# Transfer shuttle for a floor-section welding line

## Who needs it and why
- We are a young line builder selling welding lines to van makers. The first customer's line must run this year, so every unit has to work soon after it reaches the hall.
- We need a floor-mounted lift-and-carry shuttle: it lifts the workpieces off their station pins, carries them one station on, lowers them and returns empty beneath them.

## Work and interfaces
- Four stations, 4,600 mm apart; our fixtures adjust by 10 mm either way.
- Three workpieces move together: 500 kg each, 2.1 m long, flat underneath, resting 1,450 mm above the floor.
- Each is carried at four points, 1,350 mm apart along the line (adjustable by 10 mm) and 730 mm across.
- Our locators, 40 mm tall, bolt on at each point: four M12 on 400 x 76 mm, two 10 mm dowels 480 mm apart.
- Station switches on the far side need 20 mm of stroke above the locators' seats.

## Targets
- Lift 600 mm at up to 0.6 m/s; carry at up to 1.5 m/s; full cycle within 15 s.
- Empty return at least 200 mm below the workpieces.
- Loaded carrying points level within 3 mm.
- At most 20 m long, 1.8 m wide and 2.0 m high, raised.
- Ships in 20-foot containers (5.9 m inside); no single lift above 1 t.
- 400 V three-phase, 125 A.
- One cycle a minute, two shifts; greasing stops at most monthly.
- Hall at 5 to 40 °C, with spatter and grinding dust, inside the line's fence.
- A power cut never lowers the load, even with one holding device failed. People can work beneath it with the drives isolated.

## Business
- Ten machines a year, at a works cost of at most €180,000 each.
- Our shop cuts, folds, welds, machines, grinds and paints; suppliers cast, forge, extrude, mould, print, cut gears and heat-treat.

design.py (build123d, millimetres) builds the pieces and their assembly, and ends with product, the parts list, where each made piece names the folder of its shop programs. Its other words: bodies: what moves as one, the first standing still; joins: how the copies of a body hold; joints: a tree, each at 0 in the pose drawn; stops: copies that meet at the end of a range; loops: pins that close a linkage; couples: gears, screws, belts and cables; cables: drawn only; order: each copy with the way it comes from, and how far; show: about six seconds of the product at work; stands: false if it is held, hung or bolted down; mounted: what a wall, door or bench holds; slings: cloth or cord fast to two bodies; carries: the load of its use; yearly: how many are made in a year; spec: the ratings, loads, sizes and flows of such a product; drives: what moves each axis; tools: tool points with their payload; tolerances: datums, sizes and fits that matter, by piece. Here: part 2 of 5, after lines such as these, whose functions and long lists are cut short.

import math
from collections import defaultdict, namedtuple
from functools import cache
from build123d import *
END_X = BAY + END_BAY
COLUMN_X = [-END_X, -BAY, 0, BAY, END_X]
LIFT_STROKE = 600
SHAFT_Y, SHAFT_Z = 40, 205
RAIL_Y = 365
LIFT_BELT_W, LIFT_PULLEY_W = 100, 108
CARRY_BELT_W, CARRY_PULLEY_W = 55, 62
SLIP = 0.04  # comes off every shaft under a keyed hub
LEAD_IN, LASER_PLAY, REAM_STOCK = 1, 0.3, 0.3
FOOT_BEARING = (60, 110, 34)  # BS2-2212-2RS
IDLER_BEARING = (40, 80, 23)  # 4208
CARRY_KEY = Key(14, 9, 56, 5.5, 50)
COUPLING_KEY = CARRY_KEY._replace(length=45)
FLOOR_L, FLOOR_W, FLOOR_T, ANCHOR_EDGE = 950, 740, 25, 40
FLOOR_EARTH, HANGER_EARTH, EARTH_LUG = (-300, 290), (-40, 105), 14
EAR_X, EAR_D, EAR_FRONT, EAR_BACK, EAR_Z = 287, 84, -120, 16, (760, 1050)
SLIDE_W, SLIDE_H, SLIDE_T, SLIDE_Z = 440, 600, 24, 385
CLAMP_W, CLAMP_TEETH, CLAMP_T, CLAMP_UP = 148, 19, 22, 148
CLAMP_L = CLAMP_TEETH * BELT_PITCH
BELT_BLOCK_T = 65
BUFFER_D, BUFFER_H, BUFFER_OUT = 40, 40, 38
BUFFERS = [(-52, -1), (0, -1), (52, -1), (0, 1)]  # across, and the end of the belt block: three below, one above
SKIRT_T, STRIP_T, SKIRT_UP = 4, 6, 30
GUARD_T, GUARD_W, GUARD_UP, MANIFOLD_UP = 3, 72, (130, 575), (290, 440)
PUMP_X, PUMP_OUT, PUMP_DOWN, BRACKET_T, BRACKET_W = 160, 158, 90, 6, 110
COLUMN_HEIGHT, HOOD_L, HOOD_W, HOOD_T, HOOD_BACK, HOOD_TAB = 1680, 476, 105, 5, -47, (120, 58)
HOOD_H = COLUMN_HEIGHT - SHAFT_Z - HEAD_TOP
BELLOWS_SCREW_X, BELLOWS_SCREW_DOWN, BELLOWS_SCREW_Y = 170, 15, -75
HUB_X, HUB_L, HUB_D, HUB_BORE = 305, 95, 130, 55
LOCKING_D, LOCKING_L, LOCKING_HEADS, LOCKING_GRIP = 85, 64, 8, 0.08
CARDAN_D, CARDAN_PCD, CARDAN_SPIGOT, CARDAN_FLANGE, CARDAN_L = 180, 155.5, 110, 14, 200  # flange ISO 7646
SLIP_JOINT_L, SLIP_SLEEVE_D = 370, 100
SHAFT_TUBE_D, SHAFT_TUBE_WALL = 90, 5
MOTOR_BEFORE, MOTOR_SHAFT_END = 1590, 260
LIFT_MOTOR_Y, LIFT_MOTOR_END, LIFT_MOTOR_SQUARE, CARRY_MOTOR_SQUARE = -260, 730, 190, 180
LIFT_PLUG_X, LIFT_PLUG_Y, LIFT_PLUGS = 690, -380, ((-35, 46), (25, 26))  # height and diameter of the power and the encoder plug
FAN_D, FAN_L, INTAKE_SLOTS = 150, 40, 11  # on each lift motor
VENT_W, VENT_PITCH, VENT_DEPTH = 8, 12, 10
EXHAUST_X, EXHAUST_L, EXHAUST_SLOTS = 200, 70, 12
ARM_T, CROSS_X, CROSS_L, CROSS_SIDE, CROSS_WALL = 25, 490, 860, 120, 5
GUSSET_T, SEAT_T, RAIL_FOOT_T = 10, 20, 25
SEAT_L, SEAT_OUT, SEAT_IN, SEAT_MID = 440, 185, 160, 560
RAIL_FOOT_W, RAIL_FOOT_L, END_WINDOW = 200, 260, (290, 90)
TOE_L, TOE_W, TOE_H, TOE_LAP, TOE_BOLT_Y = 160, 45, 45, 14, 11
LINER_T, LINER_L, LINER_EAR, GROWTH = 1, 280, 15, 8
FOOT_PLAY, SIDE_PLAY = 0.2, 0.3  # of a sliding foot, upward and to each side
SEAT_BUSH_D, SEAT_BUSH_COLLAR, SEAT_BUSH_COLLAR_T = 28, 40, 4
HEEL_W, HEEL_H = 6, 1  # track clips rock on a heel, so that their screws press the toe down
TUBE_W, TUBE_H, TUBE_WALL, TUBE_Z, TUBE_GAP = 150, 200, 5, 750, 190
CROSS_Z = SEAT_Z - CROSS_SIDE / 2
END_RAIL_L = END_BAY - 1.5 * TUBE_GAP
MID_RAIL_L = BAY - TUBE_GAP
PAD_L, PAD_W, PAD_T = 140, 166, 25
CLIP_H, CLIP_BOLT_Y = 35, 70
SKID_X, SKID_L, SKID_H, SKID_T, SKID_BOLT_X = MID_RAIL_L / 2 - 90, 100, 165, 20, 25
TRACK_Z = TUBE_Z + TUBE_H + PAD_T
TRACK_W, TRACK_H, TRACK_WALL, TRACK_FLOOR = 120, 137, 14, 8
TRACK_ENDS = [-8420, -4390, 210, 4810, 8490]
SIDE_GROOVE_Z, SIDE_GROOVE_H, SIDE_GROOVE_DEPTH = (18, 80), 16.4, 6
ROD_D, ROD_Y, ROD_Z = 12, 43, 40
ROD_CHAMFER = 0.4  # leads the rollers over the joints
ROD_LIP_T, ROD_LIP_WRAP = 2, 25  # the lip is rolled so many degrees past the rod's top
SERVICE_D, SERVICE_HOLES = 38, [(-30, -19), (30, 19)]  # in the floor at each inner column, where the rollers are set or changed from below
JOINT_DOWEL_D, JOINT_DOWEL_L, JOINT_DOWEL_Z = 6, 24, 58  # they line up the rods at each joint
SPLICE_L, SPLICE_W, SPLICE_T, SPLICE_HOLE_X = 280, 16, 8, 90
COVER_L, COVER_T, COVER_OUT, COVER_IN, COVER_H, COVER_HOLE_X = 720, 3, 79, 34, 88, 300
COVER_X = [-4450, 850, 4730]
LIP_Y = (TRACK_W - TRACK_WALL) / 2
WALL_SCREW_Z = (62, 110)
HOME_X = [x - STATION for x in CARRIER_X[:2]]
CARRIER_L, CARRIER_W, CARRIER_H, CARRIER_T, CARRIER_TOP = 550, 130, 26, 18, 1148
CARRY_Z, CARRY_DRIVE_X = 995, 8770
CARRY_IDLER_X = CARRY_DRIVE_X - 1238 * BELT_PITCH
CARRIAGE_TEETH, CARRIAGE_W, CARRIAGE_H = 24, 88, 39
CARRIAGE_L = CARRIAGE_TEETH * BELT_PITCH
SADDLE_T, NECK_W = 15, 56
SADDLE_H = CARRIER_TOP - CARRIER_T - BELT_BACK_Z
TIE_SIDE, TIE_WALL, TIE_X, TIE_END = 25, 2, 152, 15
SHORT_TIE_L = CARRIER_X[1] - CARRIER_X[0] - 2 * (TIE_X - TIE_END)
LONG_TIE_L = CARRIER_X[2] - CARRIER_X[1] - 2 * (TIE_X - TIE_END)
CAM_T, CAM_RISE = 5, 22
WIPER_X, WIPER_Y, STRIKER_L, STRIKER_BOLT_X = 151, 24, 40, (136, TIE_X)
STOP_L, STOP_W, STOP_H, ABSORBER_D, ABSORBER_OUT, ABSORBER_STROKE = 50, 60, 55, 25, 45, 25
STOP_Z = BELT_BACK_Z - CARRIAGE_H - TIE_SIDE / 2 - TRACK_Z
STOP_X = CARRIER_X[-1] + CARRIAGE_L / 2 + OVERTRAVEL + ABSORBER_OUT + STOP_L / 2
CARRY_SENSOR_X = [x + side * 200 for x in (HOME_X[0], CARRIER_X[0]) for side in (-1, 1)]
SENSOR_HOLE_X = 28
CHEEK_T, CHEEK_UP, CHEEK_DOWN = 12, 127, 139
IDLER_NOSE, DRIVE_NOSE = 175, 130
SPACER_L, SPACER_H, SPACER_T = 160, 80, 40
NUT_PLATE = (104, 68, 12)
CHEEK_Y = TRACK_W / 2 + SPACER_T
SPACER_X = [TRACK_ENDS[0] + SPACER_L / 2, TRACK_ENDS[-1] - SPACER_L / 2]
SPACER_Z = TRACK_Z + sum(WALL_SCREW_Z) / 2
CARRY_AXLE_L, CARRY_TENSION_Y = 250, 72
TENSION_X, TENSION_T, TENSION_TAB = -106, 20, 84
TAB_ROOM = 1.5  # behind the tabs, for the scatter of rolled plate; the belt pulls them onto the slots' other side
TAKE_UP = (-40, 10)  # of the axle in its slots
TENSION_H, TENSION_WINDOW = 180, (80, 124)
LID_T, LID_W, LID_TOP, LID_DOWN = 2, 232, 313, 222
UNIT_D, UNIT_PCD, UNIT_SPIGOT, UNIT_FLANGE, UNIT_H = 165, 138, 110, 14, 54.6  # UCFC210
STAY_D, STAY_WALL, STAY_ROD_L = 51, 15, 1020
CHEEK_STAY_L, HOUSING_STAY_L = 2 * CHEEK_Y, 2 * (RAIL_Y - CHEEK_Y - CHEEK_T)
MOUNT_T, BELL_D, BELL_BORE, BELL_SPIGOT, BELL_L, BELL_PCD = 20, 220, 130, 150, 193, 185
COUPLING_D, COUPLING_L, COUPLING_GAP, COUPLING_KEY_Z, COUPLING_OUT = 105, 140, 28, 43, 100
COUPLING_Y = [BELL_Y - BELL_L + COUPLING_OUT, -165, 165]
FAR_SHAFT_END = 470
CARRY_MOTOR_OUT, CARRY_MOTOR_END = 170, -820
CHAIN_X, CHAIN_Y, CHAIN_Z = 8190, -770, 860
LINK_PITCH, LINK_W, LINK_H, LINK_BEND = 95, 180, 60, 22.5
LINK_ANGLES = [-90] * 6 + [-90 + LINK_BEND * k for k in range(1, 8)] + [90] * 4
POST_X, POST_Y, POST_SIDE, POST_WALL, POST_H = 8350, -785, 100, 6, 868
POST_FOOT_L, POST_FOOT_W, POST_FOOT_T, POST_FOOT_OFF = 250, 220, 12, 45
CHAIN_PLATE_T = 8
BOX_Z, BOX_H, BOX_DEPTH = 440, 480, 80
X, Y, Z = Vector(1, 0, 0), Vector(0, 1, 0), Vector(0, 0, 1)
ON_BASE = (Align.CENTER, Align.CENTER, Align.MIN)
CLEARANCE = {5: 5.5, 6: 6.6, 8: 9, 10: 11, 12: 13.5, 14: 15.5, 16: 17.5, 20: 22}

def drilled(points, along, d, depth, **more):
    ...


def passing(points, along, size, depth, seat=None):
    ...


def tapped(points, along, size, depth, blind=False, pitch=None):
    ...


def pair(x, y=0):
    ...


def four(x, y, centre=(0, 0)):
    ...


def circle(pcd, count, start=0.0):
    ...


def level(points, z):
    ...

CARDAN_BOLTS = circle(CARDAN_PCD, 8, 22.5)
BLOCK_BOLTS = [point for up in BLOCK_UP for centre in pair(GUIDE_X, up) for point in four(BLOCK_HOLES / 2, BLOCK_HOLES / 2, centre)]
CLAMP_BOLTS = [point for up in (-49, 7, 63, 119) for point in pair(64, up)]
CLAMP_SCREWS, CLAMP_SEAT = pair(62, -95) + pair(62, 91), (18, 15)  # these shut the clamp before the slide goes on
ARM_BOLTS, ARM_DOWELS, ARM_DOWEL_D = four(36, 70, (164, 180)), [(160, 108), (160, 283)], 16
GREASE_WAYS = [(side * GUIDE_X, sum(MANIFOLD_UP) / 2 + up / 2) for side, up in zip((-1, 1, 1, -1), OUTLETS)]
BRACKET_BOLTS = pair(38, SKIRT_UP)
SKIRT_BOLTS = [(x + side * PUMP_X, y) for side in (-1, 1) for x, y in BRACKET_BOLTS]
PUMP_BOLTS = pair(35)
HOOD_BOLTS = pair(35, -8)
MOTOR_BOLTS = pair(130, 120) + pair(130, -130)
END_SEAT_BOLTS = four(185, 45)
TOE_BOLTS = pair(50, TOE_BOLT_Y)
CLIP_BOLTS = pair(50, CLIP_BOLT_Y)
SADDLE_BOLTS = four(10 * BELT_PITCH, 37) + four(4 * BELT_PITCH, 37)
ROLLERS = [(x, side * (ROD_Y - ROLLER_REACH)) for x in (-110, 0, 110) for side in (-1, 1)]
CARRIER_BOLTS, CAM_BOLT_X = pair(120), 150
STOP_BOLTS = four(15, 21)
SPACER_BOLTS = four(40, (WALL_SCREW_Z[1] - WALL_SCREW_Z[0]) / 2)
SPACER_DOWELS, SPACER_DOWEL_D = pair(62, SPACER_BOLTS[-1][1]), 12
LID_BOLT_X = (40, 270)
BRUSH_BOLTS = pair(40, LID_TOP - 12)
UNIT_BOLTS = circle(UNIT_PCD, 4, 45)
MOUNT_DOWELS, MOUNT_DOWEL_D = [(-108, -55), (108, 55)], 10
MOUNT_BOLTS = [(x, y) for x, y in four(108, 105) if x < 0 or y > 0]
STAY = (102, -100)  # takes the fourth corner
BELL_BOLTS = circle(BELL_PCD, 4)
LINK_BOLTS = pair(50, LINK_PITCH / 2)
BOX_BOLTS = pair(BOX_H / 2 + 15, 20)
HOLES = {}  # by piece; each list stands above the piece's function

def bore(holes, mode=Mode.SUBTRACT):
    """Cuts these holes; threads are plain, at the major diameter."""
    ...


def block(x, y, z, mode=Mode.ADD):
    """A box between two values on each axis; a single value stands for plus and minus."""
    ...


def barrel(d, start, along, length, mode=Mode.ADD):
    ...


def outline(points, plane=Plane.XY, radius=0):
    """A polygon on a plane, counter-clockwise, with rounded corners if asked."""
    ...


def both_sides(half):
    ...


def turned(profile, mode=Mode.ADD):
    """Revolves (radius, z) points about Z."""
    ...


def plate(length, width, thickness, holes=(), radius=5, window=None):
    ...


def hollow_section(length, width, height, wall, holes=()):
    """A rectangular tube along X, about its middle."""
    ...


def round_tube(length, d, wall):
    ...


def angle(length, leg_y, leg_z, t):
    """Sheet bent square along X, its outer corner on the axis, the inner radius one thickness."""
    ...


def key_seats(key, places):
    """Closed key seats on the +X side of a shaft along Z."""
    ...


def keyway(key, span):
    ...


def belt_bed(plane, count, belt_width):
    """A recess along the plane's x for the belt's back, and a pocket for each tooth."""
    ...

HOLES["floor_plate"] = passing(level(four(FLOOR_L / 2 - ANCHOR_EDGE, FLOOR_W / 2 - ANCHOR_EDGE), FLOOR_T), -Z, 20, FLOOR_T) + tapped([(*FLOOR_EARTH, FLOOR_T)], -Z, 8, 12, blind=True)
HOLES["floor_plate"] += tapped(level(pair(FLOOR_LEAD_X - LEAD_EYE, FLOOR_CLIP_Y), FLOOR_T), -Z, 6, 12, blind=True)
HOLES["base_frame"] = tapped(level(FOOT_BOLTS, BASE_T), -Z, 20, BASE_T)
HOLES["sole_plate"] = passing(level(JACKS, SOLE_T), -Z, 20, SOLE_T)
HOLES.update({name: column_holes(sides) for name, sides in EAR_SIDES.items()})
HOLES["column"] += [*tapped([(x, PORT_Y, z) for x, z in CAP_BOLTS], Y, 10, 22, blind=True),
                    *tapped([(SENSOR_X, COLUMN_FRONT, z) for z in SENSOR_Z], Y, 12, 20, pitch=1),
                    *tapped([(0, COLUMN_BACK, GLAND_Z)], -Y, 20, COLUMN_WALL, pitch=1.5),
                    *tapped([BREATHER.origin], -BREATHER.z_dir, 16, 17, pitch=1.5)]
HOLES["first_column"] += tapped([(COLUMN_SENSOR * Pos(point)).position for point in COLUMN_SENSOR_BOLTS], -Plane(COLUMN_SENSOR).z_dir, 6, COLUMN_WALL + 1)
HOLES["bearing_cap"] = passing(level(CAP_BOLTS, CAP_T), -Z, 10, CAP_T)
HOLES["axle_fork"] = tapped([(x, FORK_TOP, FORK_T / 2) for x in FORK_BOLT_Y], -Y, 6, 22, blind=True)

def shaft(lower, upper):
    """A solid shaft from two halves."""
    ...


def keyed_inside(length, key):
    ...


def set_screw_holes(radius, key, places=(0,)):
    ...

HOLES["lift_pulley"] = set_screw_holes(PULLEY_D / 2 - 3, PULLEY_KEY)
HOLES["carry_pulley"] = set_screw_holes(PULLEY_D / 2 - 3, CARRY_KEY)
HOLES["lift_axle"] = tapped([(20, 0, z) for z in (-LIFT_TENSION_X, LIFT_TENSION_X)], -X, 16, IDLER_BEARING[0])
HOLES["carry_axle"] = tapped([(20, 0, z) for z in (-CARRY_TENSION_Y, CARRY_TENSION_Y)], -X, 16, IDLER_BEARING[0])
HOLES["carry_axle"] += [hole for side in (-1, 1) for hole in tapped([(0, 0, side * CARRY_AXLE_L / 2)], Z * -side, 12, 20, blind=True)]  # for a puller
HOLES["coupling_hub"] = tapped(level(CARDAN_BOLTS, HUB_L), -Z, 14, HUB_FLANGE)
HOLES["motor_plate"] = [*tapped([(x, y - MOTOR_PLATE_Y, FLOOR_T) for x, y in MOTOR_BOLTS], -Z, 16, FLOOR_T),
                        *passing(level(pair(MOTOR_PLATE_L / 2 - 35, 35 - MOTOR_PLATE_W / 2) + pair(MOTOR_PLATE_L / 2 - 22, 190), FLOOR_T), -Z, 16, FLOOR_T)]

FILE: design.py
# ---------------------------------------------------------------- Slide and what it carries
HOLES["slide"] = [
    *passing(level(BLOCK_BOLTS, SLIDE_T), -Z, 8, SLIDE_T, seat=(15, 9)),
    *passing([(x, y + CLAMP_UP, SLIDE_T) for x, y in CLAMP_BOLTS], -Z, 10, SLIDE_T),
    *tapped([(side * x, y, SLIDE_T) for side in (-1, 1) for x, y in ARM_BOLTS], -Z, 16, SLIDE_T),
    *drilled([(side * x, y, SLIDE_T) for side in (-1, 1) for x, y in ARM_DOWELS], -Z, ARM_DOWEL_D, SLIDE_T, ream=True),
    *drilled(level(GREASE_WAYS, SLIDE_T), -Z, 9, SLIDE_T),
    *tapped(level(SKIRT_BOLTS, SLIDE_T), -Z, 10, SLIDE_T),
    *tapped(level(pair(BELLOWS_SCREW_X, SLIDE_H - BELLOWS_SCREW_DOWN), SLIDE_T), -Z, 6, 15, blind=True),
    *[hole for side in (-1, 1) for hole in tapped([(side * SLIDE_W / 2, y, SLIDE_T / 2) for y in GUARD_UP + MANIFOLD_UP], X * -side, 6, 16, blind=True)],
]


def make_slide():
    with BuildPart() as part:
        extrude(outline(both_sides([(SLIDE_W / 2, 0), (SLIDE_W / 2, SLIDE_H)]), radius=4), amount=SLIDE_T)
        bore(HOLES["slide"])
    return part.part


HOLES["belt_block"] = [*passing(level(CLAMP_BOLTS, BELT_BLOCK_T), -Z, 10, BELT_BLOCK_T), *passing(level(CLAMP_SCREWS, BELT_BLOCK_T), -Z, 10, BELT_BLOCK_T, seat=CLAMP_SEAT),
                       *[hole for x, side in BUFFERS for hole in tapped([(x, side * CLAMP_L / 2, BUFFER_OUT)], Y * -side, 8, 20, blind=True)]]


def make_belt_block():
    """Reaches from the slide to the belt and carries the buffers"""
    return plate(CLAMP_W, CLAMP_L, BELT_BLOCK_T, HOLES["belt_block"], 0)


HOLES["belt_clamp"] = tapped([(y, x, CLAMP_T) for x, y in CLAMP_BOLTS + CLAMP_SCREWS], -Z, 10, CLAMP_T)


def make_belt_clamp():
    """Grips thirteen teeth of the belt's upper end, on which the beam hangs, and six of the lower"""
    with BuildPart() as part:
        Box(CLAMP_L, CLAMP_W, CLAMP_T, align=ON_BASE)
        belt_bed(Plane.XY.offset(CLAMP_T), CLAMP_TEETH, LIFT_BELT_W)
        bore(HOLES["belt_clamp"])
    return part.part


def make_skirt():
    with BuildPart() as part:
        with BuildSketch() as sketch:
            add(outline(both_sides([(140, -45), (140, -200), (275, -200), (SLIDE_W / 2, 83)])))
            fillet([v for v in sketch.vertices().group_by(Axis.Y)[0] if abs(v.X) < SLIDE_W / 2], 55)
            fillet([v for v in sketch.vertices() if abs(v.X) >= SLIDE_W / 2 or v.Y > -100], 6)
            with Locations(*SKIRT_BOLTS):
                Circle(CLEARANCE[10] / 2, mode=Mode.SUBTRACT)
        extrude(amount=SKIRT_T)
    return part.part


def make_skirt_strip():
    return plate(424, 86, STRIP_T, passing([(x, 0, STRIP_T) for x, _ in SKIRT_BOLTS], -Z, 10, STRIP_T), 3)


def make_side_guard():
    """x runs back from the slide's mid-plane, y up."""
    with BuildPart() as part:
        with BuildSketch():
            with Locations(((GUARD_W - SLIDE_T) / 2, sum(GUARD_UP) / 2)):
                RectangleRounded(GUARD_W, GUARD_UP[1] - GUARD_UP[0] + 40, 3)
            with Locations(*[(0, y) for y in GUARD_UP + MANIFOLD_UP]):
                Circle(CLEARANCE[6] / 2, mode=Mode.SUBTRACT)
        extrude(amount=GUARD_T)
    return part.part


def make_pump_bracket():
    with BuildPart() as part:
        angle(BRACKET_W, PUMP_DOWN + SKIRT_UP + 30, PUMP_OUT + 60, BRACKET_T)
        bore(passing([(x, y + PUMP_DOWN, 0) for x, y in BRACKET_BOLTS], Z, 10, BRACKET_T))
        bore(passing([(0, 0, PUMP_OUT + out) for out, _ in PUMP_BOLTS], Y, 8, BRACKET_T))
    return part.part


def make_bellows_cap():
    """Its origin is on the column's head, over the shaft."""
    t, back = HOOD_T, HOOD_BACK
    with BuildPart() as part:
        with BuildSketch(Plane.YZ) as section:
            tab, lip = back + HOOD_TAB[1], back - HOOD_W
            Polygon((back - t, 0), (tab, 0), (tab, t), (back, t), (back, HOOD_H), (lip, HOOD_H), (lip, HOOD_H - t), (back - t, HOOD_H - t), align=None)
            for corner, radius in (((back, t), t), ((back - t, HOOD_H - t), t), ((back - t, 0), 2 * t), ((back, HOOD_H), 2 * t)):
                fillet(section.vertices().sort_by_distance((*corner, 0))[0], radius)
        extrude(amount=HOOD_L / 2, both=True)
        for side in (-1, 1):
            block((side * HOOD_TAB[0] / 2, side * HOOD_L), HOOD_W, 3 * t, Mode.SUBTRACT)
        bore(passing(level(HOOD_BOLTS, t), -Z, 8, t))
        bore(passing(level(pair(BELLOWS_SCREW_X, BELLOWS_SCREW_Y - SHAFT_Y), HOOD_H), -Z, 6, t))
    return part.part


# ---------------------------------------------------------------- Yokes and rail tubes
BUSH_UP = SHAFT_Z + EAR_Z[1] - LIFT_STROKE - SLIDE_Z
HOLES["yoke_arm"] = [*passing(level(ARM_BOLTS, ARM_T), -Z, 16, ARM_T), *drilled(level(ARM_DOWELS, ARM_T), -Z, ARM_DOWEL_D, ARM_T, ream=True),
                     *tapped([(EAR_X, BUSH_UP, ARM_T)], -Z, 12, ARM_T, pitch=1)]


def make_yoke_arm():
    up = CROSS_Z - SLIDE_Z
    with BuildPart() as part:
        with BuildSketch():
            add(outline([(100, 86), (235, 86), (260, 50), (350, 50), (CROSS_X + 85, up - 85), (CROSS_X + 85, up + 85), (CROSS_X - 85, up + 85), (300, 305), (100, 305)], radius=12))
            with Locations((CROSS_X, up + LASER_PLAY)):
                RectangleRounded(CROSS_SIDE + 2 * LASER_PLAY, CROSS_SIDE + 2 * LASER_PLAY, 2 * CROSS_WALL, mode=Mode.SUBTRACT)
        extrude(amount=ARM_T)
        bore(HOLES["yoke_arm"])
    return part.part


def make_cross_tube():
    return hollow_section(CROSS_L, CROSS_SIDE, CROSS_SIDE, CROSS_WALL)


def make_gusset():
    """Closes the cross tube and props the seat; its origin is on the tube's top face."""
    with BuildPart() as part:
        with BuildSketch():
            add(outline([(-72, 0), (-72, -140), (68, -140), (68, -92), (210, -10), (210, 0)], radius=4))
            with Locations((0, -100)):
                Circle(5, mode=Mode.SUBTRACT)  # vent
        extrude(amount=GUSSET_T)
    return part.part


HOLES["rail_seat"] = tapped([(x, side * (y + RAIL_FOOT_W / 2), SEAT_T) for side in (-1, 1) for x, y in TOE_BOLTS], -Z, 12, SEAT_T)


def make_rail_seat():
    """y runs outward from the rail's middle."""
    with BuildPart() as part:
        with BuildSketch():
            add(outline(both_sides([(SEAT_L / 2, -SEAT_IN), (SEAT_L / 2, SEAT_OUT)]), radius=10))
            RectangleRounded(SEAT_L - 100, 100, 25, mode=Mode.SUBTRACT)
        extrude(amount=SEAT_T)
        bore(HOLES["rail_seat"])
    return part.part


HOLES["end_seat"] = passing(level(END_SEAT_BOLTS, SEAT_T), -Z, 16, SEAT_T)
HOLES["end_foot"] = tapped(level(END_SEAT_BOLTS, 0), Z, 16, RAIL_FOOT_T)


def make_end_seat():
    return plate(SEAT_L, PAD_W, SEAT_T, HOLES["end_seat"], window=END_WINDOW)


def make_end_foot():
    return plate(SEAT_L, PAD_W, RAIL_FOOT_T, HOLES["end_foot"], window=END_WINDOW)


SEAT_TABLE_BOLTS = [(x, 0) for x, y in END_SEAT_BOLTS if y > 0]  # for the mill's table
HOLES["sliding_seat"] = passing(level(SEAT_TABLE_BOLTS, SEAT_T - LINER_T), -Z, 8, SEAT_T - LINER_T)


def make_sliding_seat():
    """The first column's end seat; its slots guide the bushes of the rail's foot"""
    with BuildPart() as part:
        add(plate(SEAT_L, PAD_W, SEAT_T - LINER_T, HOLES["sliding_seat"], window=END_WINDOW))
        with BuildSketch():
            with Locations(*END_SEAT_BOLTS):
                SlotCenterToCenter(2 * GROWTH, SEAT_BUSH_D + 2 * SIDE_PLAY)
        extrude(amount=SEAT_T, mode=Mode.SUBTRACT)
    return part.part


SEAT_BUSH_NECK = SEAT_T + FOOT_PLAY
SEAT_BUSH_L = SEAT_BUSH_NECK + SEAT_BUSH_COLLAR_T
SEAT_BUSH_OUTSIDE = [((SEAT_BUSH_D - LEAD_IN) / 2, 0), (SEAT_BUSH_D / 2, LEAD_IN / 2), (SEAT_BUSH_D / 2, SEAT_BUSH_NECK), (SEAT_BUSH_COLLAR / 2, SEAT_BUSH_NECK), (SEAT_BUSH_COLLAR / 2, SEAT_BUSH_L)]


def make_seat_bush():
    """Its bolt clamps it to the end foot, and its collar stays just clear of the sliding seat"""
    with BuildPart() as part:
        turned([(CLEARANCE[16] / 2, 0), *SEAT_BUSH_OUTSIDE, (CLEARANCE[16] / 2, SEAT_BUSH_L)])
    return part.part


def make_end_liner():
    """The bushes take it along with the end foot, over the seat's ground and greased face"""
    return plate(SEAT_L, PAD_W, LINER_T, drilled(level(END_SEAT_BOLTS, 0), Z, SEAT_BUSH_D + 2 * SIDE_PLAY, LINER_T), window=END_WINDOW)


def make_rail_foot():
    """Ground and greased, it slides on its liner between two toe clamps."""
    return plate(RAIL_FOOT_L, RAIL_FOOT_W, RAIL_FOOT_T - LINER_T, window=(190, 100))


def make_foot_liner():
    """Its ears reach round the ends of the toe clamps, which keep it on the seat"""
    with BuildPart() as part:
        with BuildSketch():
            RectangleRounded(LINER_L, RAIL_FOOT_W + 2 * LINER_EAR, 5)
            with Locations(*[(0, side * (RAIL_FOOT_W / 2 + LINER_EAR)) for side in (-1, 1)]):
                Rectangle(TOE_L + 2 * LASER_PLAY, 2 * LINER_EAR, mode=Mode.SUBTRACT)
        extrude(amount=LINER_T)
    return part.part


HOLES["toe_clamp"] = passing(level(TOE_BOLTS, 0), Z, 12, TOE_H)
TOE_STEP = RAIL_FOOT_T + FOOT_PLAY


def make_toe_clamp():
    """Screwed flat to the seat, it guides the rail's foot and keeps it down; y runs outward from that foot's edge."""
    with BuildPart() as part:
        block(TOE_L / 2, (-TOE_LAP, TOE_W - TOE_LAP), (0, TOE_H))
        block(TOE_L, (-TOE_LAP, SIDE_PLAY), (0, TOE_STEP), Mode.SUBTRACT)
        bore(HOLES["toe_clamp"])
    return part.part


def make_end_rail_tube():
    return hollow_section(END_RAIL_L, TUBE_W, TUBE_H, TUBE_WALL)


HOLES["middle_rail_tube"] = passing([(x + end * SKID_X, 0, -TUBE_H / 2) for end in (-1, 1) for x, _ in pair(SKID_BOLT_X)], Z, 6, TUBE_WALL)


def make_middle_rail_tube():
    return hollow_section(MID_RAIL_L, TUBE_W, TUBE_H, TUBE_WALL, HOLES["middle_rail_tube"])


HOLES["belt_skid"] = tapped(level(pair(SKID_BOLT_X), SKID_T / 2), Y, 6, 18, blind=True)


def make_belt_skid():
    """Stands inside a rail tube; the belt's return strand sags onto it"""
    with BuildPart() as part:
        with BuildSketch() as sketch:
            Rectangle(SKID_L, SKID_H, align=(Align.CENTER, Align.MIN))
            fillet(sketch.vertices().group_by(Axis.Y)[-1], 20)
        extrude(amount=SKID_T)
        bore(HOLES["belt_skid"])
    return part.part


HOLES["track_pad"] = tapped([(x, side * y, PAD_T) for side in (-1, 1) for x, y in CLIP_BOLTS], -Z, 8, PAD_T)
HOLES["track_pad"] += tapped([(0, -PAD_W / 2, PAD_T / 2)], Y, 6, 12, blind=True)  # for a lead clip


def make_track_pad():
    return plate(PAD_L, PAD_W, PAD_T, HOLES["track_pad"], 3, window=(100, 80))


CLIP_FACE, CLIP_NOSE, CLIP_SEAT = TRACK_W / 2 + 0.4, TRACK_W / 2 - SIDE_GROOVE_DEPTH + 0.5, SIDE_GROOVE_Z[0] - SIDE_GROOVE_H / 2
CLIP_SECTION = [(CLIP_FACE, HEEL_H), (PAD_W / 2 - HEEL_W, HEEL_H), (PAD_W / 2 - HEEL_W, 0), (PAD_W / 2, 0), (PAD_W / 2, CLIP_H - 3), (PAD_W / 2 - 3, CLIP_H), (CLIP_FACE, CLIP_H),
                (CLIP_FACE, CLIP_SEAT + 15), (CLIP_NOSE, CLIP_SEAT + 13), (CLIP_NOSE, CLIP_SEAT), (CLIP_FACE, CLIP_SEAT)]
HOLES["track_clip"] = passing(level(CLIP_BOLTS, CLIP_H), -Z, 8, CLIP_H)


def make_track_clip():
    with BuildPart() as part:
        extrude(outline(CLIP_SECTION, Plane.YZ), amount=PAD_L / 2, both=True)
        bore(HOLES["track_clip"])
    return part.part


# ---------------------------------------------------------------- Tracks
TRACKS = ["idler", "second", "third", "drive"]


def rod_lip(rolled):
    """The lip over the +y rod, about that rod: rolled down on it, or as extruded, when it rises to let the rod in from the side."""
    r, wrap = ROD_D / 2, math.radians(ROD_LIP_WRAP)
    if not rolled:
        reach = (r + ROD_LIP_T / 2) * wrap
        return outline([(0, r), (0, r + ROD_LIP_T), (-reach, r + ROD_LIP_T + 0.4), (-reach, r + 0.4)])
    with BuildSketch() as lip:
        Circle(r + ROD_LIP_T)
        Circle(r, mode=Mode.SUBTRACT)
        Polygon((0, 0), (0, ROD_D), (-ROD_D * math.tan(wrap), ROD_D), align=None, mode=Mode.INTERSECT)
    return lip.sketch


def track_section(rolled):
    """A channel that is open over the saddles' whole width, with two grooves in each side, and a seat for a guide rod inside each wall."""
    half, rib, rib_top = TRACK_W / 2 - TRACK_WALL, ROD_Y - 2, ROD_Z + ROD_D / 2 + ROD_LIP_T
    lip = Pos(ROD_Y, ROD_Z) * rod_lip(rolled)
    with BuildSketch() as section:
        with Locations((0, TRACK_H / 2)):
            RectangleRounded(TRACK_W, TRACK_H, 2)
        add(outline(both_sides([(half, TRACK_FLOOR), (half, ROD_Z - 14), (rib, ROD_Z - 9), (rib, rib_top), (half, rib_top), (half, TRACK_H - 2), (half + 3, TRACK_H + 4)]), radius=1), mode=Mode.SUBTRACT)
        with Locations((0, ROD_Z + ROD_D / 2)):
            Rectangle(2 * ROD_Y, 2 * ROD_D, mode=Mode.SUBTRACT)
        with Locations(*[point for z in SIDE_GROOVE_Z for point in pair(TRACK_W / 2, z)]):
            Rectangle(2 * SIDE_GROOVE_DEPTH, SIDE_GROOVE_H, mode=Mode.SUBTRACT)
        with Locations(*pair(ROD_Y, ROD_Z)):
            Circle(ROD_D / 2, mode=Mode.SUBTRACT)
        add([lip, lip.rotate(Axis.Y, 180)])
    return section.sketch


def track_length(index):
    return TRACK_ENDS[index + 1] - TRACK_ENDS[index]

def track_holes(index):
    def here(centres, offset):
        places = sorted(centre + side * offset - TRACK_ENDS[index] for centre in centres for side in (-1, 1))
        return [x for x in places if 0 < x < track_length(index)]

    holes = tapped([(x, -TRACK_W / 2, WALL_SCREW_Z[1]) for x in here(CARRY_SENSOR_X, SENSOR_HOLE_X)], Y, 6, TRACK_WALL)
    holes += passing([(x, y, 0) for x in here([-STOP_X, STOP_X], STOP_BOLTS[1][0]) for _, y in STOP_BOLTS[1:3]], Z, 8, TRACK_FLOOR)
    if index < len(TRACKS) - 1:
        holes += drilled([(COLUMN_X[index + 1] + x - TRACK_ENDS[index], y, 0) for x, y in SERVICE_HOLES], Z, SERVICE_D, TRACK_FLOOR)
    for side in (-1, 1):
        wall, groove, inward = side * TRACK_W / 2, side * (TRACK_W / 2 - SIDE_GROOVE_DEPTH), Y * -side
        holes += tapped([(x, side * LIP_Y, TRACK_H) for x in here(COVER_X, COVER_HOLE_X) + here(HOME_X, CAM_BOLT_X)], -Z, 6, 15, blind=True)
        holes += tapped([(x, groove, z) for joint, z in SPLICES for x in here([joint], SPLICE_HOLE_X)], inward, 6, TRACK_WALL - SIDE_GROOVE_DEPTH)
        holes += passing([(x, wall, z) for x in here(SPACER_X, SPACER_BOLTS[1][0]) for z in WALL_SCREW_Z], inward, 10, TRACK_WALL)
        holes += drilled([(x, wall, WALL_SCREW_Z[1]) for x in here(SPACER_X, SPACER_DOWELS[1][0])], inward, SPACER_DOWEL_D, TRACK_WALL, ream=True)
        for x, along in ((0, X), (track_length(index), -X)):
            if TRACK_ENDS[index] + x in TRACK_ENDS[1:-1]:
                holes += drilled([(x, side * LIP_Y, JOINT_DOWEL_Z)], along, JOINT_DOWEL_D, JOINT_DOWEL_L / 2 + 4, ream=True, blind=True)
    return holes


SPLICES = [(joint, SIDE_GROOVE_Z[1]) for joint in TRACK_ENDS[1:-1]] + [(TRACK_ENDS[2] - 35, SIDE_GROOVE_Z[0])]
HOLES.update({f"{name}_track": track_holes(index) for index, name in enumerate(TRACKS)})


def track(index, rolled=True):
    with BuildPart() as part:
        extrude(Plane.YZ * track_section(rolled), amount=track_length(index))
        bore(HOLES[f"{TRACKS[index]}_track"])
    return part.part


def make_idler_track():
    return track(0)


def make_second_track():
    return track(1)


def make_third_track():
    return track(2)


def make_drive_track():
    return track(3)


def guide_rod(index):
    with BuildPart() as part:
        barrel(ROD_D, (0, 0, 0), X, track_length(index))
        chamfer(part.edges().filter_by(GeomType.CIRCLE), ROD_CHAMFER)
    return part.part


def make_idler_rod():
    return guide_rod(0)


def make_middle_rod():
    return guide_rod(1)


def make_drive_rod():
    return guide_rod(3)


HOLES["splice_bar"] = passing(level(pair(SPLICE_HOLE_X), SPLICE_T), -Z, 6, SPLICE_T)


def make_splice_bar():
    return plate(SPLICE_L, SPLICE_W, SPLICE_T, HOLES["splice_bar"], 0)


def make_track_cover():
    """y runs inward from the outer corner, z down."""
    with BuildPart() as part:
        angle(COVER_L, COVER_OUT - COVER_IN, COVER_H, COVER_T)
        bore(passing(level(pair(COVER_HOLE_X, COVER_OUT - LIP_Y), 0), Z, 6, COVER_T))
    return part.part


def make_home_strip():
    width = CARRIER_W / 2 - COVER_IN
    return plate(CARRIER_L, width, COVER_T, passing(level(pair(CAM_BOLT_X, LIP_Y - COVER_IN - width / 2), 0), Z, 6, COVER_T), 3)


def cam_edge(height):
    """The upper edge of a strip with a hump in its middle, right half."""
    return [(CARRIER_L / 2, height), (110, height), (45, height + CAM_RISE)]


def make_home_guard():
    """y runs inward from the outer corner, z up."""
    height = CARRIER_TOP - TRACK_Z - TRACK_H
    with BuildPart() as part:
        angle(CARRIER_L, COVER_OUT + 3 - COVER_IN, height + CAM_RISE, COVER_T)
        extrude(outline(both_sides([(CARRIER_L / 2, 0), *cam_edge(height)]), Plane.XZ), amount=COVER_OUT, both=True, mode=Mode.INTERSECT)
        with BuildSketch(Plane.XZ):
            with Locations((0, height)):
                SlotOverall(110, 18)
        extrude(amount=-COVER_T, mode=Mode.SUBTRACT)
        bore(passing(level(pair(CAM_BOLT_X, COVER_OUT + 3 - LIP_Y), 0), Z, 6, COVER_T))
    return part.part


HOLES["stop_block"] = tapped([(-STOP_L / 2, 0, STOP_Z - TRACK_FLOOR)], X, ABSORBER_D, STOP_L) + tapped(level(STOP_BOLTS, 0), Z, 8, 19, blind=True)


def make_stop_block():
    """Holds a shock absorber on the track's floor, 21 under the belt's teeth"""
    return plate(STOP_L, STOP_W, STOP_H, HOLES["stop_block"], 0)


# ---------------------------------------------------------------- Carriers
HOLES["carriage"] = [*tapped(level(SADDLE_BOLTS, CARRIAGE_H), -Z, 8, 18, blind=True), *tapped(level(four(WIPER_X, WIPER_Y), 0), Z, 6, 14, blind=True),
                     *tapped(level(ROLLERS + [point for x in STRIKER_BOLT_X for point in pair(x)], 0), Z, 8, 18, blind=True)]
STRIKER_X = (CARRIAGE_L - STRIKER_L) / 2
HOLES["striker"] = passing([(x - STRIKER_X, 0, 0) for x in STRIKER_BOLT_X], Z, 8, TIE_SIDE)


def make_striker():
    """Under each end of a carriage train, in line with its tie bars"""
    return plate(STRIKER_L, TIE_SIDE, TIE_SIDE, HOLES["striker"], 0)


def make_carriage():
    """Runs inside the track, and its pockets take the belt's teeth"""
    with BuildPart() as part:
        Box(CARRIAGE_L, CARRIAGE_W, CARRIAGE_H, align=ON_BASE)
        belt_bed(Plane.XY.offset(CARRIAGE_H), CARRIAGE_TEETH, CARRY_BELT_W)
        bore(HOLES["carriage"])
    return part.part


HOLES["saddle"] = [*passing(level(SADDLE_BOLTS, 0), Z, 8, SADDLE_T), *tapped(level(CARRIER_BOLTS, SADDLE_H), -Z, 10, 26, blind=True)]


def make_saddle():
    """Clamps the belt to the carriage, and lifts straight out of the track to free it"""
    with BuildPart() as part:
        Box(CARRIAGE_L, CARRIAGE_W, SADDLE_T, align=ON_BASE)
        Box(CARRIAGE_L, NECK_W, SADDLE_H, align=ON_BASE)
        bore(HOLES["saddle"])
    return part.part


# The tooling face has four M12 threads and two 10 H7 holes
HOLES["carrier_pad"] = [*passing(level(CARRIER_BOLTS, 0), -Z, 10, CARRIER_T, seat=(18, 11)), *tapped(level(four(200, 38), 0), -Z, 12, CARRIER_T), *drilled(level(pair(240), 0), -Z, 10, CARRIER_T, ream=True),
                        *tapped([(x, CARRIER_W / 2, -CARRIER_T / 2) for x, _ in pair(CAM_BOLT_X)], -Y, 6, 14, blind=True)]
CARRIER_LEG = 8


def make_carrier_pad():
    with BuildPart() as part:
        block(CARRIER_L / 2, CARRIER_W / 2, (-CARRIER_H, 0))
        block(CARRIER_L, CARRIER_W / 2 - CARRIER_LEG, (-CARRIER_H, -CARRIER_T), Mode.SUBTRACT)
        bore(HOLES["carrier_pad"])
    return part.part


def make_switch_cam():
    """Trips the stations' switches; y = 0 is the carrier's top."""
    with BuildPart() as part:
        with BuildSketch():
            add(outline(both_sides([(CARRIER_L / 2, -CARRIER_H), *cam_edge(0)]), radius=3))
            with Locations(*pair(CAM_BOLT_X, -CARRIER_T / 2)):
                Circle(CLEARANCE[6] / 2, mode=Mode.SUBTRACT)
        extrude(amount=CAM_T)
    return part.part


def tie_holes(length):
    """Each screw's head passes the lower wall and clamps the upper one."""
    ends = pair(length / 2 - TIE_END)
    return passing(level(ends, TIE_SIDE / 2), -Z, 8, TIE_WALL) + drilled(level(ends, -TIE_SIDE / 2), Z, 14, TIE_WALL)


HOLES.update(short_tie_bar=tie_holes(SHORT_TIE_L), long_tie_bar=tie_holes(LONG_TIE_L))


def make_short_tie_bar():
    return hollow_section(SHORT_TIE_L, TIE_SIDE, TIE_SIDE, TIE_WALL, HOLES["short_tie_bar"])


def make_long_tie_bar():
    return hollow_section(LONG_TIE_L, TIE_SIDE, TIE_SIDE, TIE_WALL, HOLES["long_tie_bar"])


# ---------------------------------------------------------------- End housings and carry drive
def cheek_holes(spacer_x, lid_places):
    return [*passing([(x + spacer_x, y + SPACER_Z - CARRY_Z, CHEEK_T) for x, y in SPACER_BOLTS], -Z, 10, CHEEK_T),
            *drilled([(x + spacer_x, y + SPACER_Z - CARRY_Z, CHEEK_T) for x, y in SPACER_DOWELS], -Z, SPACER_DOWEL_D, CHEEK_T, ream=True),
            *tapped([(x, CHEEK_UP, CHEEK_T / 2) for x in lid_places], -Y, 6, 16, blind=True)]


HOLES["idler_cheek"] = cheek_holes(SPACER_X[0] - CARRY_IDLER_X, [x - IDLER_NOSE for x in LID_BOLT_X])
HOLES["drive_cheek"] = cheek_holes(SPACER_X[1] - CARRY_DRIVE_X, [DRIVE_NOSE - x for x in LID_BOLT_X])
HOLES["drive_cheek"] += tapped(level(UNIT_BOLTS + MOUNT_BOLTS, CHEEK_T), -Z, 12, CHEEK_T) + passing([(*STAY, CHEEK_T)], -Z, 20, CHEEK_T)
HOLES["drive_cheek"] += drilled(level(MOUNT_DOWELS, CHEEK_T), -Z, MOUNT_DOWEL_D, CHEEK_T, ream=True)


def make_idler_cheek():
    with BuildPart() as part:
        with BuildSketch():
            add(outline([(-IDLER_NOSE, CHEEK_UP), (-IDLER_NOSE, -95), (-133, -CHEEK_DOWN), (233, -CHEEK_DOWN), (307, -20), (307, CHEEK_UP)], radius=4))
            with Locations((sum(TAKE_UP) / 2, 0)):
                SlotCenterToCenter(TAKE_UP[1] - TAKE_UP[0], IDLER_BEARING[0] + 0.3, mode=Mode.SUBTRACT)
            with Locations((TENSION_X - TAB_ROOM / 2, 0)):
                Rectangle(TENSION_T + TAB_ROOM, TENSION_TAB + 2 * LASER_PLAY, mode=Mode.SUBTRACT)
            with Locations((188, -39)):
                Circle(18, mode=Mode.SUBTRACT)
        extrude(amount=CHEEK_T)
        bore(HOLES["idler_cheek"])
    return part.part


def make_drive_cheek():
    with BuildPart() as part:
        with BuildSketch():
            add(outline([(-460, CHEEK_UP), (-460, 22), (-260, -25), (-180, -CHEEK_DOWN), (DRIVE_NOSE, -CHEEK_DOWN), (DRIVE_NOSE, CHEEK_UP)], radius=4))
            Circle(UNIT_SPIGOT / 2, mode=Mode.SUBTRACT)
        extrude(amount=CHEEK_T)
        bore(HOLES["drive_cheek"])
    return part.part


HOLES["cheek_spacer"] = passing(level(SPACER_BOLTS, SPACER_T), -Z, 10, SPACER_T) + drilled(level(SPACER_DOWELS, SPACER_T), -Z, SPACER_DOWEL_D, SPACER_T, ream=True)


def make_cheek_spacer():
    return plate(SPACER_L, SPACER_H, SPACER_T, HOLES["cheek_spacer"], 0)


HOLES["nut_plate"] = tapped(level(SPACER_BOLTS, 0), Z, 10, NUT_PLATE[2])


def make_nut_plate():
    """Takes a cheek's four screws behind the track's aluminium wall"""
    return plate(*NUT_PLATE, HOLES["nut_plate"])


# Three stays on one rod tie all four drive cheeks together, so that both rails bear the overhung gearmotor
def make_cheek_stay():
    return round_tube(CHEEK_STAY_L, STAY_D, STAY_WALL)


def make_housing_stay():
    return round_tube(HOUSING_STAY_L, STAY_D, STAY_WALL)


HOLES["tension_plate"] = passing(level(pair(CARRY_TENSION_Y), TENSION_T), -Z, 16, TENSION_T)


def make_tension_plate():
    """Its tabs sit in both cheeks, and the tension screws bear on it; the idler draws back into its window."""
    with BuildPart() as part:
        with BuildSketch():
            Rectangle(2 * (CHEEK_Y + CHEEK_T - 2), TENSION_TAB)
            RectangleRounded(2 * CHEEK_Y - 0.6, TENSION_H, 3)
            RectangleRounded(*TENSION_WINDOW, 4, mode=Mode.SUBTRACT)
        extrude(amount=TENSION_T)
        bore(HOLES["tension_plate"])
    return part.part


def housing_cover(more_bolts=()):
    """y runs along the top from the outer corner, z down the end."""
    with BuildPart() as part:
        angle(LID_W, LID_TOP, LID_DOWN, LID_T)
        bolts = [point for along in LID_BOLT_X for point in pair(CHEEK_Y + CHEEK_T / 2, along + LID_T)]
        bore(passing(level([*bolts, *more_bolts], 0), Z, 6, LID_T))
    return part.part


def make_housing_cover():
    return housing_cover()


def make_idler_cover():
    return housing_cover(BRUSH_BOLTS)


HOLES["gear_mount"] = passing(level(MOUNT_BOLTS, 0), Z, 12, MOUNT_T) + passing([(*STAY, 0)], Z, 20, MOUNT_T) + passing(level(BELL_BOLTS, 0), Z, 12, MOUNT_T, seat=(20, 12.5))
HOLES["gear_mount"] += drilled(level(MOUNT_DOWELS, 0), Z, MOUNT_DOWEL_D, MOUNT_T, ream=True)


def make_gear_mount():
    with BuildPart() as part:
        with BuildSketch():
            RectangleRounded(2 * DRIVE_NOSE, 2 * CHEEK_UP - 2, 6)
            Circle(BELL_SPIGOT / 2, mode=Mode.SUBTRACT)
        extrude(amount=MOUNT_T)
        bore(HOLES["gear_mount"])
    return part.part


BELL_OUTSIDE = [(BELL_SPIGOT / 2 - LEAD_IN, -6), (BELL_SPIGOT / 2 - 0.05, LEAD_IN - 6), (BELL_SPIGOT / 2 - 0.05, 0), (BELL_D / 2, 0), (BELL_D / 2, BELL_L - LEAD_IN), (BELL_D / 2 - LEAD_IN, BELL_L)]
BELL_INSIDE = [(BELL_BORE / 2 - 3, -6), (BELL_BORE / 2 - 3, BELL_L - 8), (BELL_BORE / 2, BELL_L - 8), (BELL_BORE / 2, BELL_L - LEAD_IN), (BELL_BORE / 2 + LEAD_IN, BELL_L)]
HOLES["coupling_housing"] = tapped(level(BELL_BOLTS, 0), Z, 12, 26, blind=True) + tapped(level(BELL_BOLTS, BELL_L), -Z, 12, 26, blind=True)
# A key reaches the coupling's set screws through these
HOLES["coupling_housing"] += drilled([(BELL_D / 2, 0, BELL_L - COUPLING_OUT + z) for z, _ in pair(COUPLING_KEY_Z)], -X, 10, 50)


def make_coupling_housing():
    with BuildPart() as part:
        turned(BELL_OUTSIDE + BELL_INSIDE[::-1])
        bore(HOLES["coupling_housing"])
    return part.part


CROSS_SHAFTS = {"near": (COUPLING_Y[0] + COUPLING_GAP / 2, COUPLING_Y[1] - COUPLING_GAP / 2),
                "middle": (COUPLING_Y[1] + COUPLING_GAP / 2, COUPLING_Y[2] - COUPLING_GAP / 2),
                "far": (COUPLING_Y[2] + COUPLING_GAP / 2, FAR_SHAFT_END)}
CROSS_KEYS = [(CARRY_KEY, y) for y, _ in pair(RAIL_Y)] + [(COUPLING_KEY, y + z) for y in COUPLING_Y for z, _ in pair(COUPLING_KEY_Z)]


def cross_shaft_half(name):
    start, end = CROSS_SHAFTS[name]
    r, half = (CARRY_KEY.shaft - SLIP) / 2, (end - start) / 2
    return [(r, half - LEAD_IN), (r - LEAD_IN, half)]


def cross_shaft_keys(name):
    """Its keys, each with its place from the shaft's middle."""
    start, end = CROSS_SHAFTS[name]
    return [(key, y - (start + end) / 2) for key, y in CROSS_KEYS if start < y < end]


def cross_shaft(name):
    with BuildPart() as part:
        half = cross_shaft_half(name)
        shaft(half, half)
        for key, z in cross_shaft_keys(name):
            key_seats(key, [z])
    return part.part


def make_near_cross_shaft():
    return cross_shaft("near")


def make_middle_cross_shaft():
    """Floats between two jaw couplings, which lets the two rails stand up to 5 out of line"""
    return cross_shaft("middle")


def make_far_cross_shaft():
    return cross_shaft("far")


# ---------------------------------------------------------------- Chain post
HOLES["chain_post"] = tapped([(x + BOX_Z - POST_FOOT_T - POST_H / 2, y, POST_SIDE / 2) for x, y in BOX_BOLTS], -Z, 6, POST_WALL)


def make_chain_post():
    return hollow_section(POST_H, POST_SIDE, POST_SIDE, POST_WALL, HOLES["chain_post"])


def make_post_foot():
    anchors = four(POST_FOOT_L / 2 - 28, POST_FOOT_W / 2 - 28)
    return plate(POST_FOOT_L, POST_FOOT_W, POST_FOOT_T, passing(level(anchors, 0), Z, 16, POST_FOOT_T), 10)


def make_post_cap():
    return plate(POST_SIDE + 12, POST_SIDE + 12, CHAIN_PLATE_T, radius=12)


def make_chain_arm():
    """Carries the chain's fixed end; its origin is between the two screws."""
    with BuildPart() as part:
        with BuildSketch():
            reach = POST_X - POST_SIDE / 2 - CHAIN_X
            add(outline([(-LINK_W / 2, -25), (reach, -25), (reach, 62), (-LINK_W / 2, 62)], radius=4))
            with Locations(*[(x, 0) for x, _ in LINK_BOLTS]):
                Circle(CLEARANCE[8] / 2, mode=Mode.SUBTRACT)
        extrude(amount=CHAIN_PLATE_T)
    return part.part


LINK_PINS = [(CHAIN_Y + sum(LINK_PITCH * math.cos(math.radians(a)) for a in LINK_ANGLES[:k]), CHAIN_Z + sum(LINK_PITCH * math.sin(math.radians(a)) for a in LINK_ANGLES[:k]))
             for k in range(len(LINK_ANGLES) + 1)]
HANGER_Z = LINK_PINS[-1][1] - LINK_PITCH / 2
HOLES["chain_hanger"] = tapped([(*HANGER_EARTH, 0)], Z, 8, CHAIN_PLATE_T)


def make_chain_hanger():
    """Welded under the near rail; its origin is between the two screws of the chain's moving end."""
    with BuildPart() as part:
        with BuildSketch():
            top, tube_end = TUBE_Z - HANGER_Z, END_X - TUBE_GAP - CHAIN_X
            add(outline([(-LINK_W / 2, -22), (LINK_W / 2 - 15, -22), (LINK_W / 2 - 15, 25), (tube_end - 5, top), (-LINK_W / 2, top)], radius=4))
            with Locations(*[(x, 0) for x, _ in LINK_BOLTS]):
                Circle(CLEARANCE[8] / 2, mode=Mode.SUBTRACT)
        extrude(amount=CHAIN_PLATE_T)
        bore(HOLES["chain_hanger"])
    return part.part


# ---------------------------------------------------------------- Bought units, outside only
def motor_frame(plane, length, square):
    """A square servo motor along the plane's z: flange, waisted stator, brake housing, encoder hood and two lifting eyes toward its y."""
    half = square / 2
    for start, end, size, corner in ((0, 45, half + 4, 14), (45, length - 190, half - 3, 16), (length - 190, length - 160, half + 2, 12), (length - 160, length - 25, half - 8, 26), (length - 25, length, half, 12)):
        section = both_sides([(size - corner, -size), (size, corner - size), (size, size - corner), (size - corner, size)])
        extrude(outline(section, plane.offset(start)), amount=end - start)
    for x, y in four(half - 14, half - 14):
        barrel(24, plane.from_local_coords((x, y, length - 165)), plane.z_dir, 145)
    for z in (60, length - 175):
        with Locations(Plane(plane.from_local_coords((0, half + 16, z)), z_dir=plane.x_dir)):
            Torus(18, 5)


def motor_fan(centre):
    """Behind the lift motor's encoder; it blows through the stator housing's corners, and out below and toward the line shaft"""
    barrel(FAN_D, centre + X * LIFT_MOTOR_END, X, FAN_L)
    with BuildSketch(Plane(centre + X * (LIFT_MOTOR_END + FAN_L), x_dir=Y, z_dir=X)) as intake:
        with GridLocations(0, VENT_PITCH, 1, INTAKE_SLOTS):
            Rectangle(FAN_D, VENT_W)
        Circle(FAN_D / 2 - VENT_W / 2, mode=Mode.INTERSECT)
    extrude(intake.sketch, amount=-VENT_DEPTH, mode=Mode.SUBTRACT)
    for out in (Y, -Z):
        with BuildSketch(Plane(centre + X * EXHAUST_X + out * LIFT_MOTOR_SQUARE / 2, x_dir=X, z_dir=out)) as exhaust:
            with GridLocations(0, VENT_PITCH, 1, EXHAUST_SLOTS):
                SlotOverall(EXHAUST_L, VENT_W)
        extrude(exhaust.sketch, amount=-VENT_DEPTH, mode=Mode.SUBTRACT)


def make_lift_gearmotor():
    """Parallel-shaft helical gearbox on feet, about its output axis X; the motor lies in front of the line shaft."""
    floor = FLOOR_T - SHAFT_Z
    with BuildPart() as part:
        with BuildSketch(Plane.YZ.offset(-110)):
            add(outline([(112, -160), (112, 125), (-150, 136), (LIFT_MOTOR_Y, 130), (LIFT_MOTOR_Y, -130), (-150, -160)], radius=12))
            with Locations((LIFT_MOTOR_Y, 0)):
                Circle(132)
        extrude(amount=160)
        # The input end slopes back under its cooling ribs
        extrude(outline([(-111, -150), (-25, -400), (-111, -400)]), amount=200, both=True, mode=Mode.SUBTRACT)
        for z, reach in ((-105, -325), (-70, -355), (-35, -372), (35, -372), (70, -355), (105, -325)):
            nose = -112 if z < 0 else -75
            extrude(outline([(0, -160), (nose, -160), (nose, reach + 45), (-50, reach), (0, reach)], Plane.XY.offset(z)), amount=5, both=True)
        extrude(outline(four(130, 140, (-20, -18)), Plane.YZ, 12), amount=110)
        block(112, (58, 114), (110, 134))
        block((-114, 54), (-165, -135), (110, 141))
        for x in (-75, 15):
            block((x - 6, x + 6), (-150, 60), (110, 137))  # ribs between the two upper mounting pads
        extrude(outline([(48, -150), (-122, -150), (-122, -290), (-60, -398), (48, -398)], radius=20), amount=9, both=True)  # belt round the input end
        for y, z in ((85, 95), (-130, 90)):
            barrel(24, (-116, y, z), X, 10)  # oil plugs
        block(148, (-280, 140), (floor, floor + 25))
        barrel(205, (-135, 0, 0), X, 270)
        barrel(170, (-160, 0, 0), X, 320)
        barrel(250, (50, LIFT_MOTOR_Y, 0), X, 55)
        motor_frame(Plane((105, LIFT_MOTOR_Y, 0), x_dir=Y, z_dir=X), LIFT_MOTOR_END - 105, LIFT_MOTOR_SQUARE)
        motor_fan(Vector(0, LIFT_MOTOR_Y, 0))
        barrel(22, (78, LIFT_MOTOR_Y, 0), Vector(0, -2, 1), 128)  # plug over the pinion's clamp screw
        block((LIFT_PLUG_X - 140, LIFT_PLUG_X - 70), (LIFT_PLUG_Y - 25, LIFT_MOTOR_Y), (-62, 50))  # terminal box
        for z, d in LIFT_PLUGS:
            barrel(d, (LIFT_PLUG_X, LIFT_PLUG_Y, z), -X, 70)
        barrel(70.1, (-160, 0, 0), X, 320, Mode.SUBTRACT)
        barrel(120.1, (-50.05, 0, 0), X, 100.1, Mode.SUBTRACT)
        bore(passing(level(MOTOR_BOLTS, floor), Z, 16, 25))
    return part.part


def make_lift_gear_output():
    with BuildPart() as part:
        r, shoulder = (HUB_BORE - SLIP) / 2, MOTOR_SHAFT_END - HUB_L
        half = [(60, 50), (35, 50), (35, shoulder), (r, shoulder), (r, MOTOR_SHAFT_END - LEAD_IN), (r - LEAD_IN, MOTOR_SHAFT_END)]
        shaft(half, half)
    return part.part


GEAR_FLANGE = 15


def make_carry_gearmotor():
    """Helical-bevel gearbox with its flange face on the origin and its output along Y; the motor hangs below."""
    y = -CARRY_MOTOR_OUT
    with BuildPart() as part:
        extrude(outline(both_sides([(85, -200), (105, -60), (105, 95), (75, 125)]), Plane.XZ.offset(CARRY_MOTOR_OUT), 14), amount=88, both=True)
        fillet(part.edges().group_by(Axis.Y)[0] + part.edges().group_by(Axis.Y)[-1], 8)
        barrel(290, (0, 0, 0), -Y, GEAR_FLANGE)
        barrel(BELL_BORE - SLIP, (0, 0, 0), Y, 4)
        barrel(156, (0, 0, 0), -Y, CARRY_MOTOR_OUT + 98)
        barrel(100, (0, 0, 0), -Y, CARRY_MOTOR_OUT + 108)
        for across, z in four(62, 62, (y, 20)):
            barrel(30, (-111, across, z), X, 222)
        for across in (-35, 35):
            block(103, (y + across - 5, y + across + 5), (-200, -60))
        barrel(190, (0, y, -195), -Z, 20)
        barrel(232, (0, y, -215), -Z, 45)
        barrel(165, (0, y, -260), -Z, 60)
        motor_frame(Plane((0, y, -320), x_dir=X, z_dir=-Z), -320 - CARRY_MOTOR_END, CARRY_MOTOR_SQUARE)
        for across, d in ((25, 36), (-25, 26)):
            barrel(d, (0, y + across, -420), X, CARRY_MOTOR_SQUARE / 2 + 30)  # power and encoder plugs
        barrel(60.1, (0, 5, 0), -Y, 225, Mode.SUBTRACT)
        barrel(110.1, (0, -119.95, 0), -Y, 60.1, Mode.SUBTRACT)
        bore(passing([(x, 0, z) for x, z in BELL_BOLTS], -Y, 12, GEAR_FLANGE))
    return part.part


def make_carry_gear_output():
    with BuildPart() as part:
        r, end = (CARRY_KEY.shaft - SLIP) / 2, COUPLING_OUT - COUPLING_GAP / 2
        turned([(0, -215), (30, -215), (30, -180), (55, -180), (55, -120), (30, -120), (30, 20), (r, 20), (r, end - LEAD_IN), (r - LEAD_IN, end), (0, end)])
        key_seats(COUPLING_KEY, [COUPLING_OUT - COUPLING_KEY_Z])
    return part.part


COUPLING_THREADS = set_screw_holes(COUPLING_D / 2, COUPLING_KEY, (-COUPLING_KEY_Z, COUPLING_KEY_Z))

def make_jaw_coupling():
    """Two keyed hubs and the elastomer spider between their jaws, drawn as one"""
    end = COUPLING_L / 2
    with BuildPart() as part:
        half = [*keyed_inside(COUPLING_L, COUPLING_KEY), (COUPLING_D / 2 - 2, end), (COUPLING_D / 2, end - 2), (COUPLING_D / 2, COUPLING_GAP / 2), (COUPLING_D / 2 - 2, COUPLING_GAP / 2)]
        turned(half + [(r, -z) for r, z in half[::-1]])
        keyway(COUPLING_KEY, COUPLING_L)
        bore(COUPLING_THREADS)
    return part.part


def make_locking_assembly():
    """Slit taper rings and the screws that draw them together; drawn as one, tightened into shaft and hub"""
    with BuildPart() as part:
        Cylinder((LOCKING_D + LOCKING_GRIP) / 2, LOCKING_L, align=ON_BASE)
        Hole((HUB_BORE - SLIP - LOCKING_GRIP) / 2)
        for point in level(circle((LOCKING_D + HUB_BORE) / 2, 9), LOCKING_L):
            barrel(CAP_HEADS[8][0], point, Z, LOCKING_HEADS)
    return part.part


def cardan_joint(length, neck_d):
    """Flange yoke, cross and weld yoke along Z, with a spigot for the tube. It runs straight, so it is drawn as one"""
    centre, stub = 120, SHAFT_TUBE_D / 2 - SHAFT_TUBE_WALL - 0.2
    with BuildPart() as part:
        turned([(0, 3), (CARDAN_SPIGOT / 2, 3), (CARDAN_SPIGOT / 2, 0), (CARDAN_D / 2, 0), (CARDAN_D / 2, CARDAN_FLANGE), (58, CARDAN_FLANGE), (48, 45), (58, 72), (0, 78)])
        turned([(0, 162), (58, 168), (neck_d / 2, 190), (neck_d / 2, length), (stub, length), (stub, length + 14), (stub - 1, length + 15), (0, length + 15)])
        barrel(8, (0, 0, 180), Y * (1 if length == CARDAN_L else -1), 72)  # grease nipple
        for plane, middle in ((Plane.YZ, centre - 18), (Plane.XZ, centre + 18)):
            with BuildSketch(plane.offset(36), plane.offset(-58)):
                with Locations((0, middle)):
                    SlotCenterToCenter(36, 58, rotation=90)
            extrude(amount=22)
            barrel(38, plane.z_dir * -62 + Z * centre, plane.z_dir, 124)
        block(26, 26, (centre - 21, centre + 21))
        bore(passing(level(CARDAN_BOLTS, 0), Z, 14, CARDAN_FLANGE))
    return part.part


def make_cardan_joint():
    return cardan_joint(CARDAN_L, SHAFT_TUBE_D)


def make_slip_joint():
    """Its spline takes up the columns' spacing, and draws back off the spigots to free a shaft or a gearmotor"""
    return cardan_joint(SLIP_JOINT_L, SLIP_SLEEVE_D)


def raceway(bearing, play):
    """The parting between a bearing's rings; the rolling elements are drawn as a band on the inner ring."""
    middle, width = (bearing[0] + bearing[1]) / 4 + play, bearing[2]
    return [(middle, 0), (middle, width / 4 - play), (middle + 5, width / 4 - play), (middle + 5, 3 * width / 4 + play), (middle, 3 * width / 4 + play), (middle, width)]


def inner_ring(bearing):
    r, width = bearing[0] / 2, bearing[2]
    with BuildPart() as part:
        turned([*raceway(bearing, 0), (r + 1, width), (r, width - 1), (r, 1), (r + 1, 0)])
    return part.part


def outer_ring(bearing):
    r, width = bearing[1] / 2, bearing[2]
    with BuildPart() as part:
        turned([*raceway(bearing, 0.05), (r - 1, width), (r, width - 1), (r, 1), (r - 1, 0)])
    return part.part


def make_foot_bearing_inner():
    return inner_ring(FOOT_BEARING)


def make_foot_bearing_outer():
    return outer_ring(FOOT_BEARING)


def make_idler_bearing_inner():
    return inner_ring(IDLER_BEARING)


def make_idler_bearing_outer():
    return outer_ring(IDLER_BEARING)


UNIT_BEARING = (CARRY_KEY.shaft, 90, 40)
UNIT_SET_SCREW = tapped([(35, 0, UNIT_H - 7)], -X, 8, 11)


def make_flange_bearing_housing():
    """Its spigot fills the cheek's bore; z = 0 is the cheek's outer face."""
    spigot, back, top = (UNIT_SPIGOT - SLIP) / 2, CHEEK_T + UNIT_FLANGE, UNIT_BEARING[2]
    with BuildPart() as part:
        turned([*raceway(UNIT_BEARING, 0.05), (spigot, top), (spigot, back), (UNIT_D / 2, back), (UNIT_D / 2, CHEEK_T), (spigot, CHEEK_T), (spigot, LEAD_IN), (spigot - LEAD_IN, 0)])
        bore(drilled(level(UNIT_BOLTS, CHEEK_T), Z, 16, UNIT_FLANGE))
    return part.part
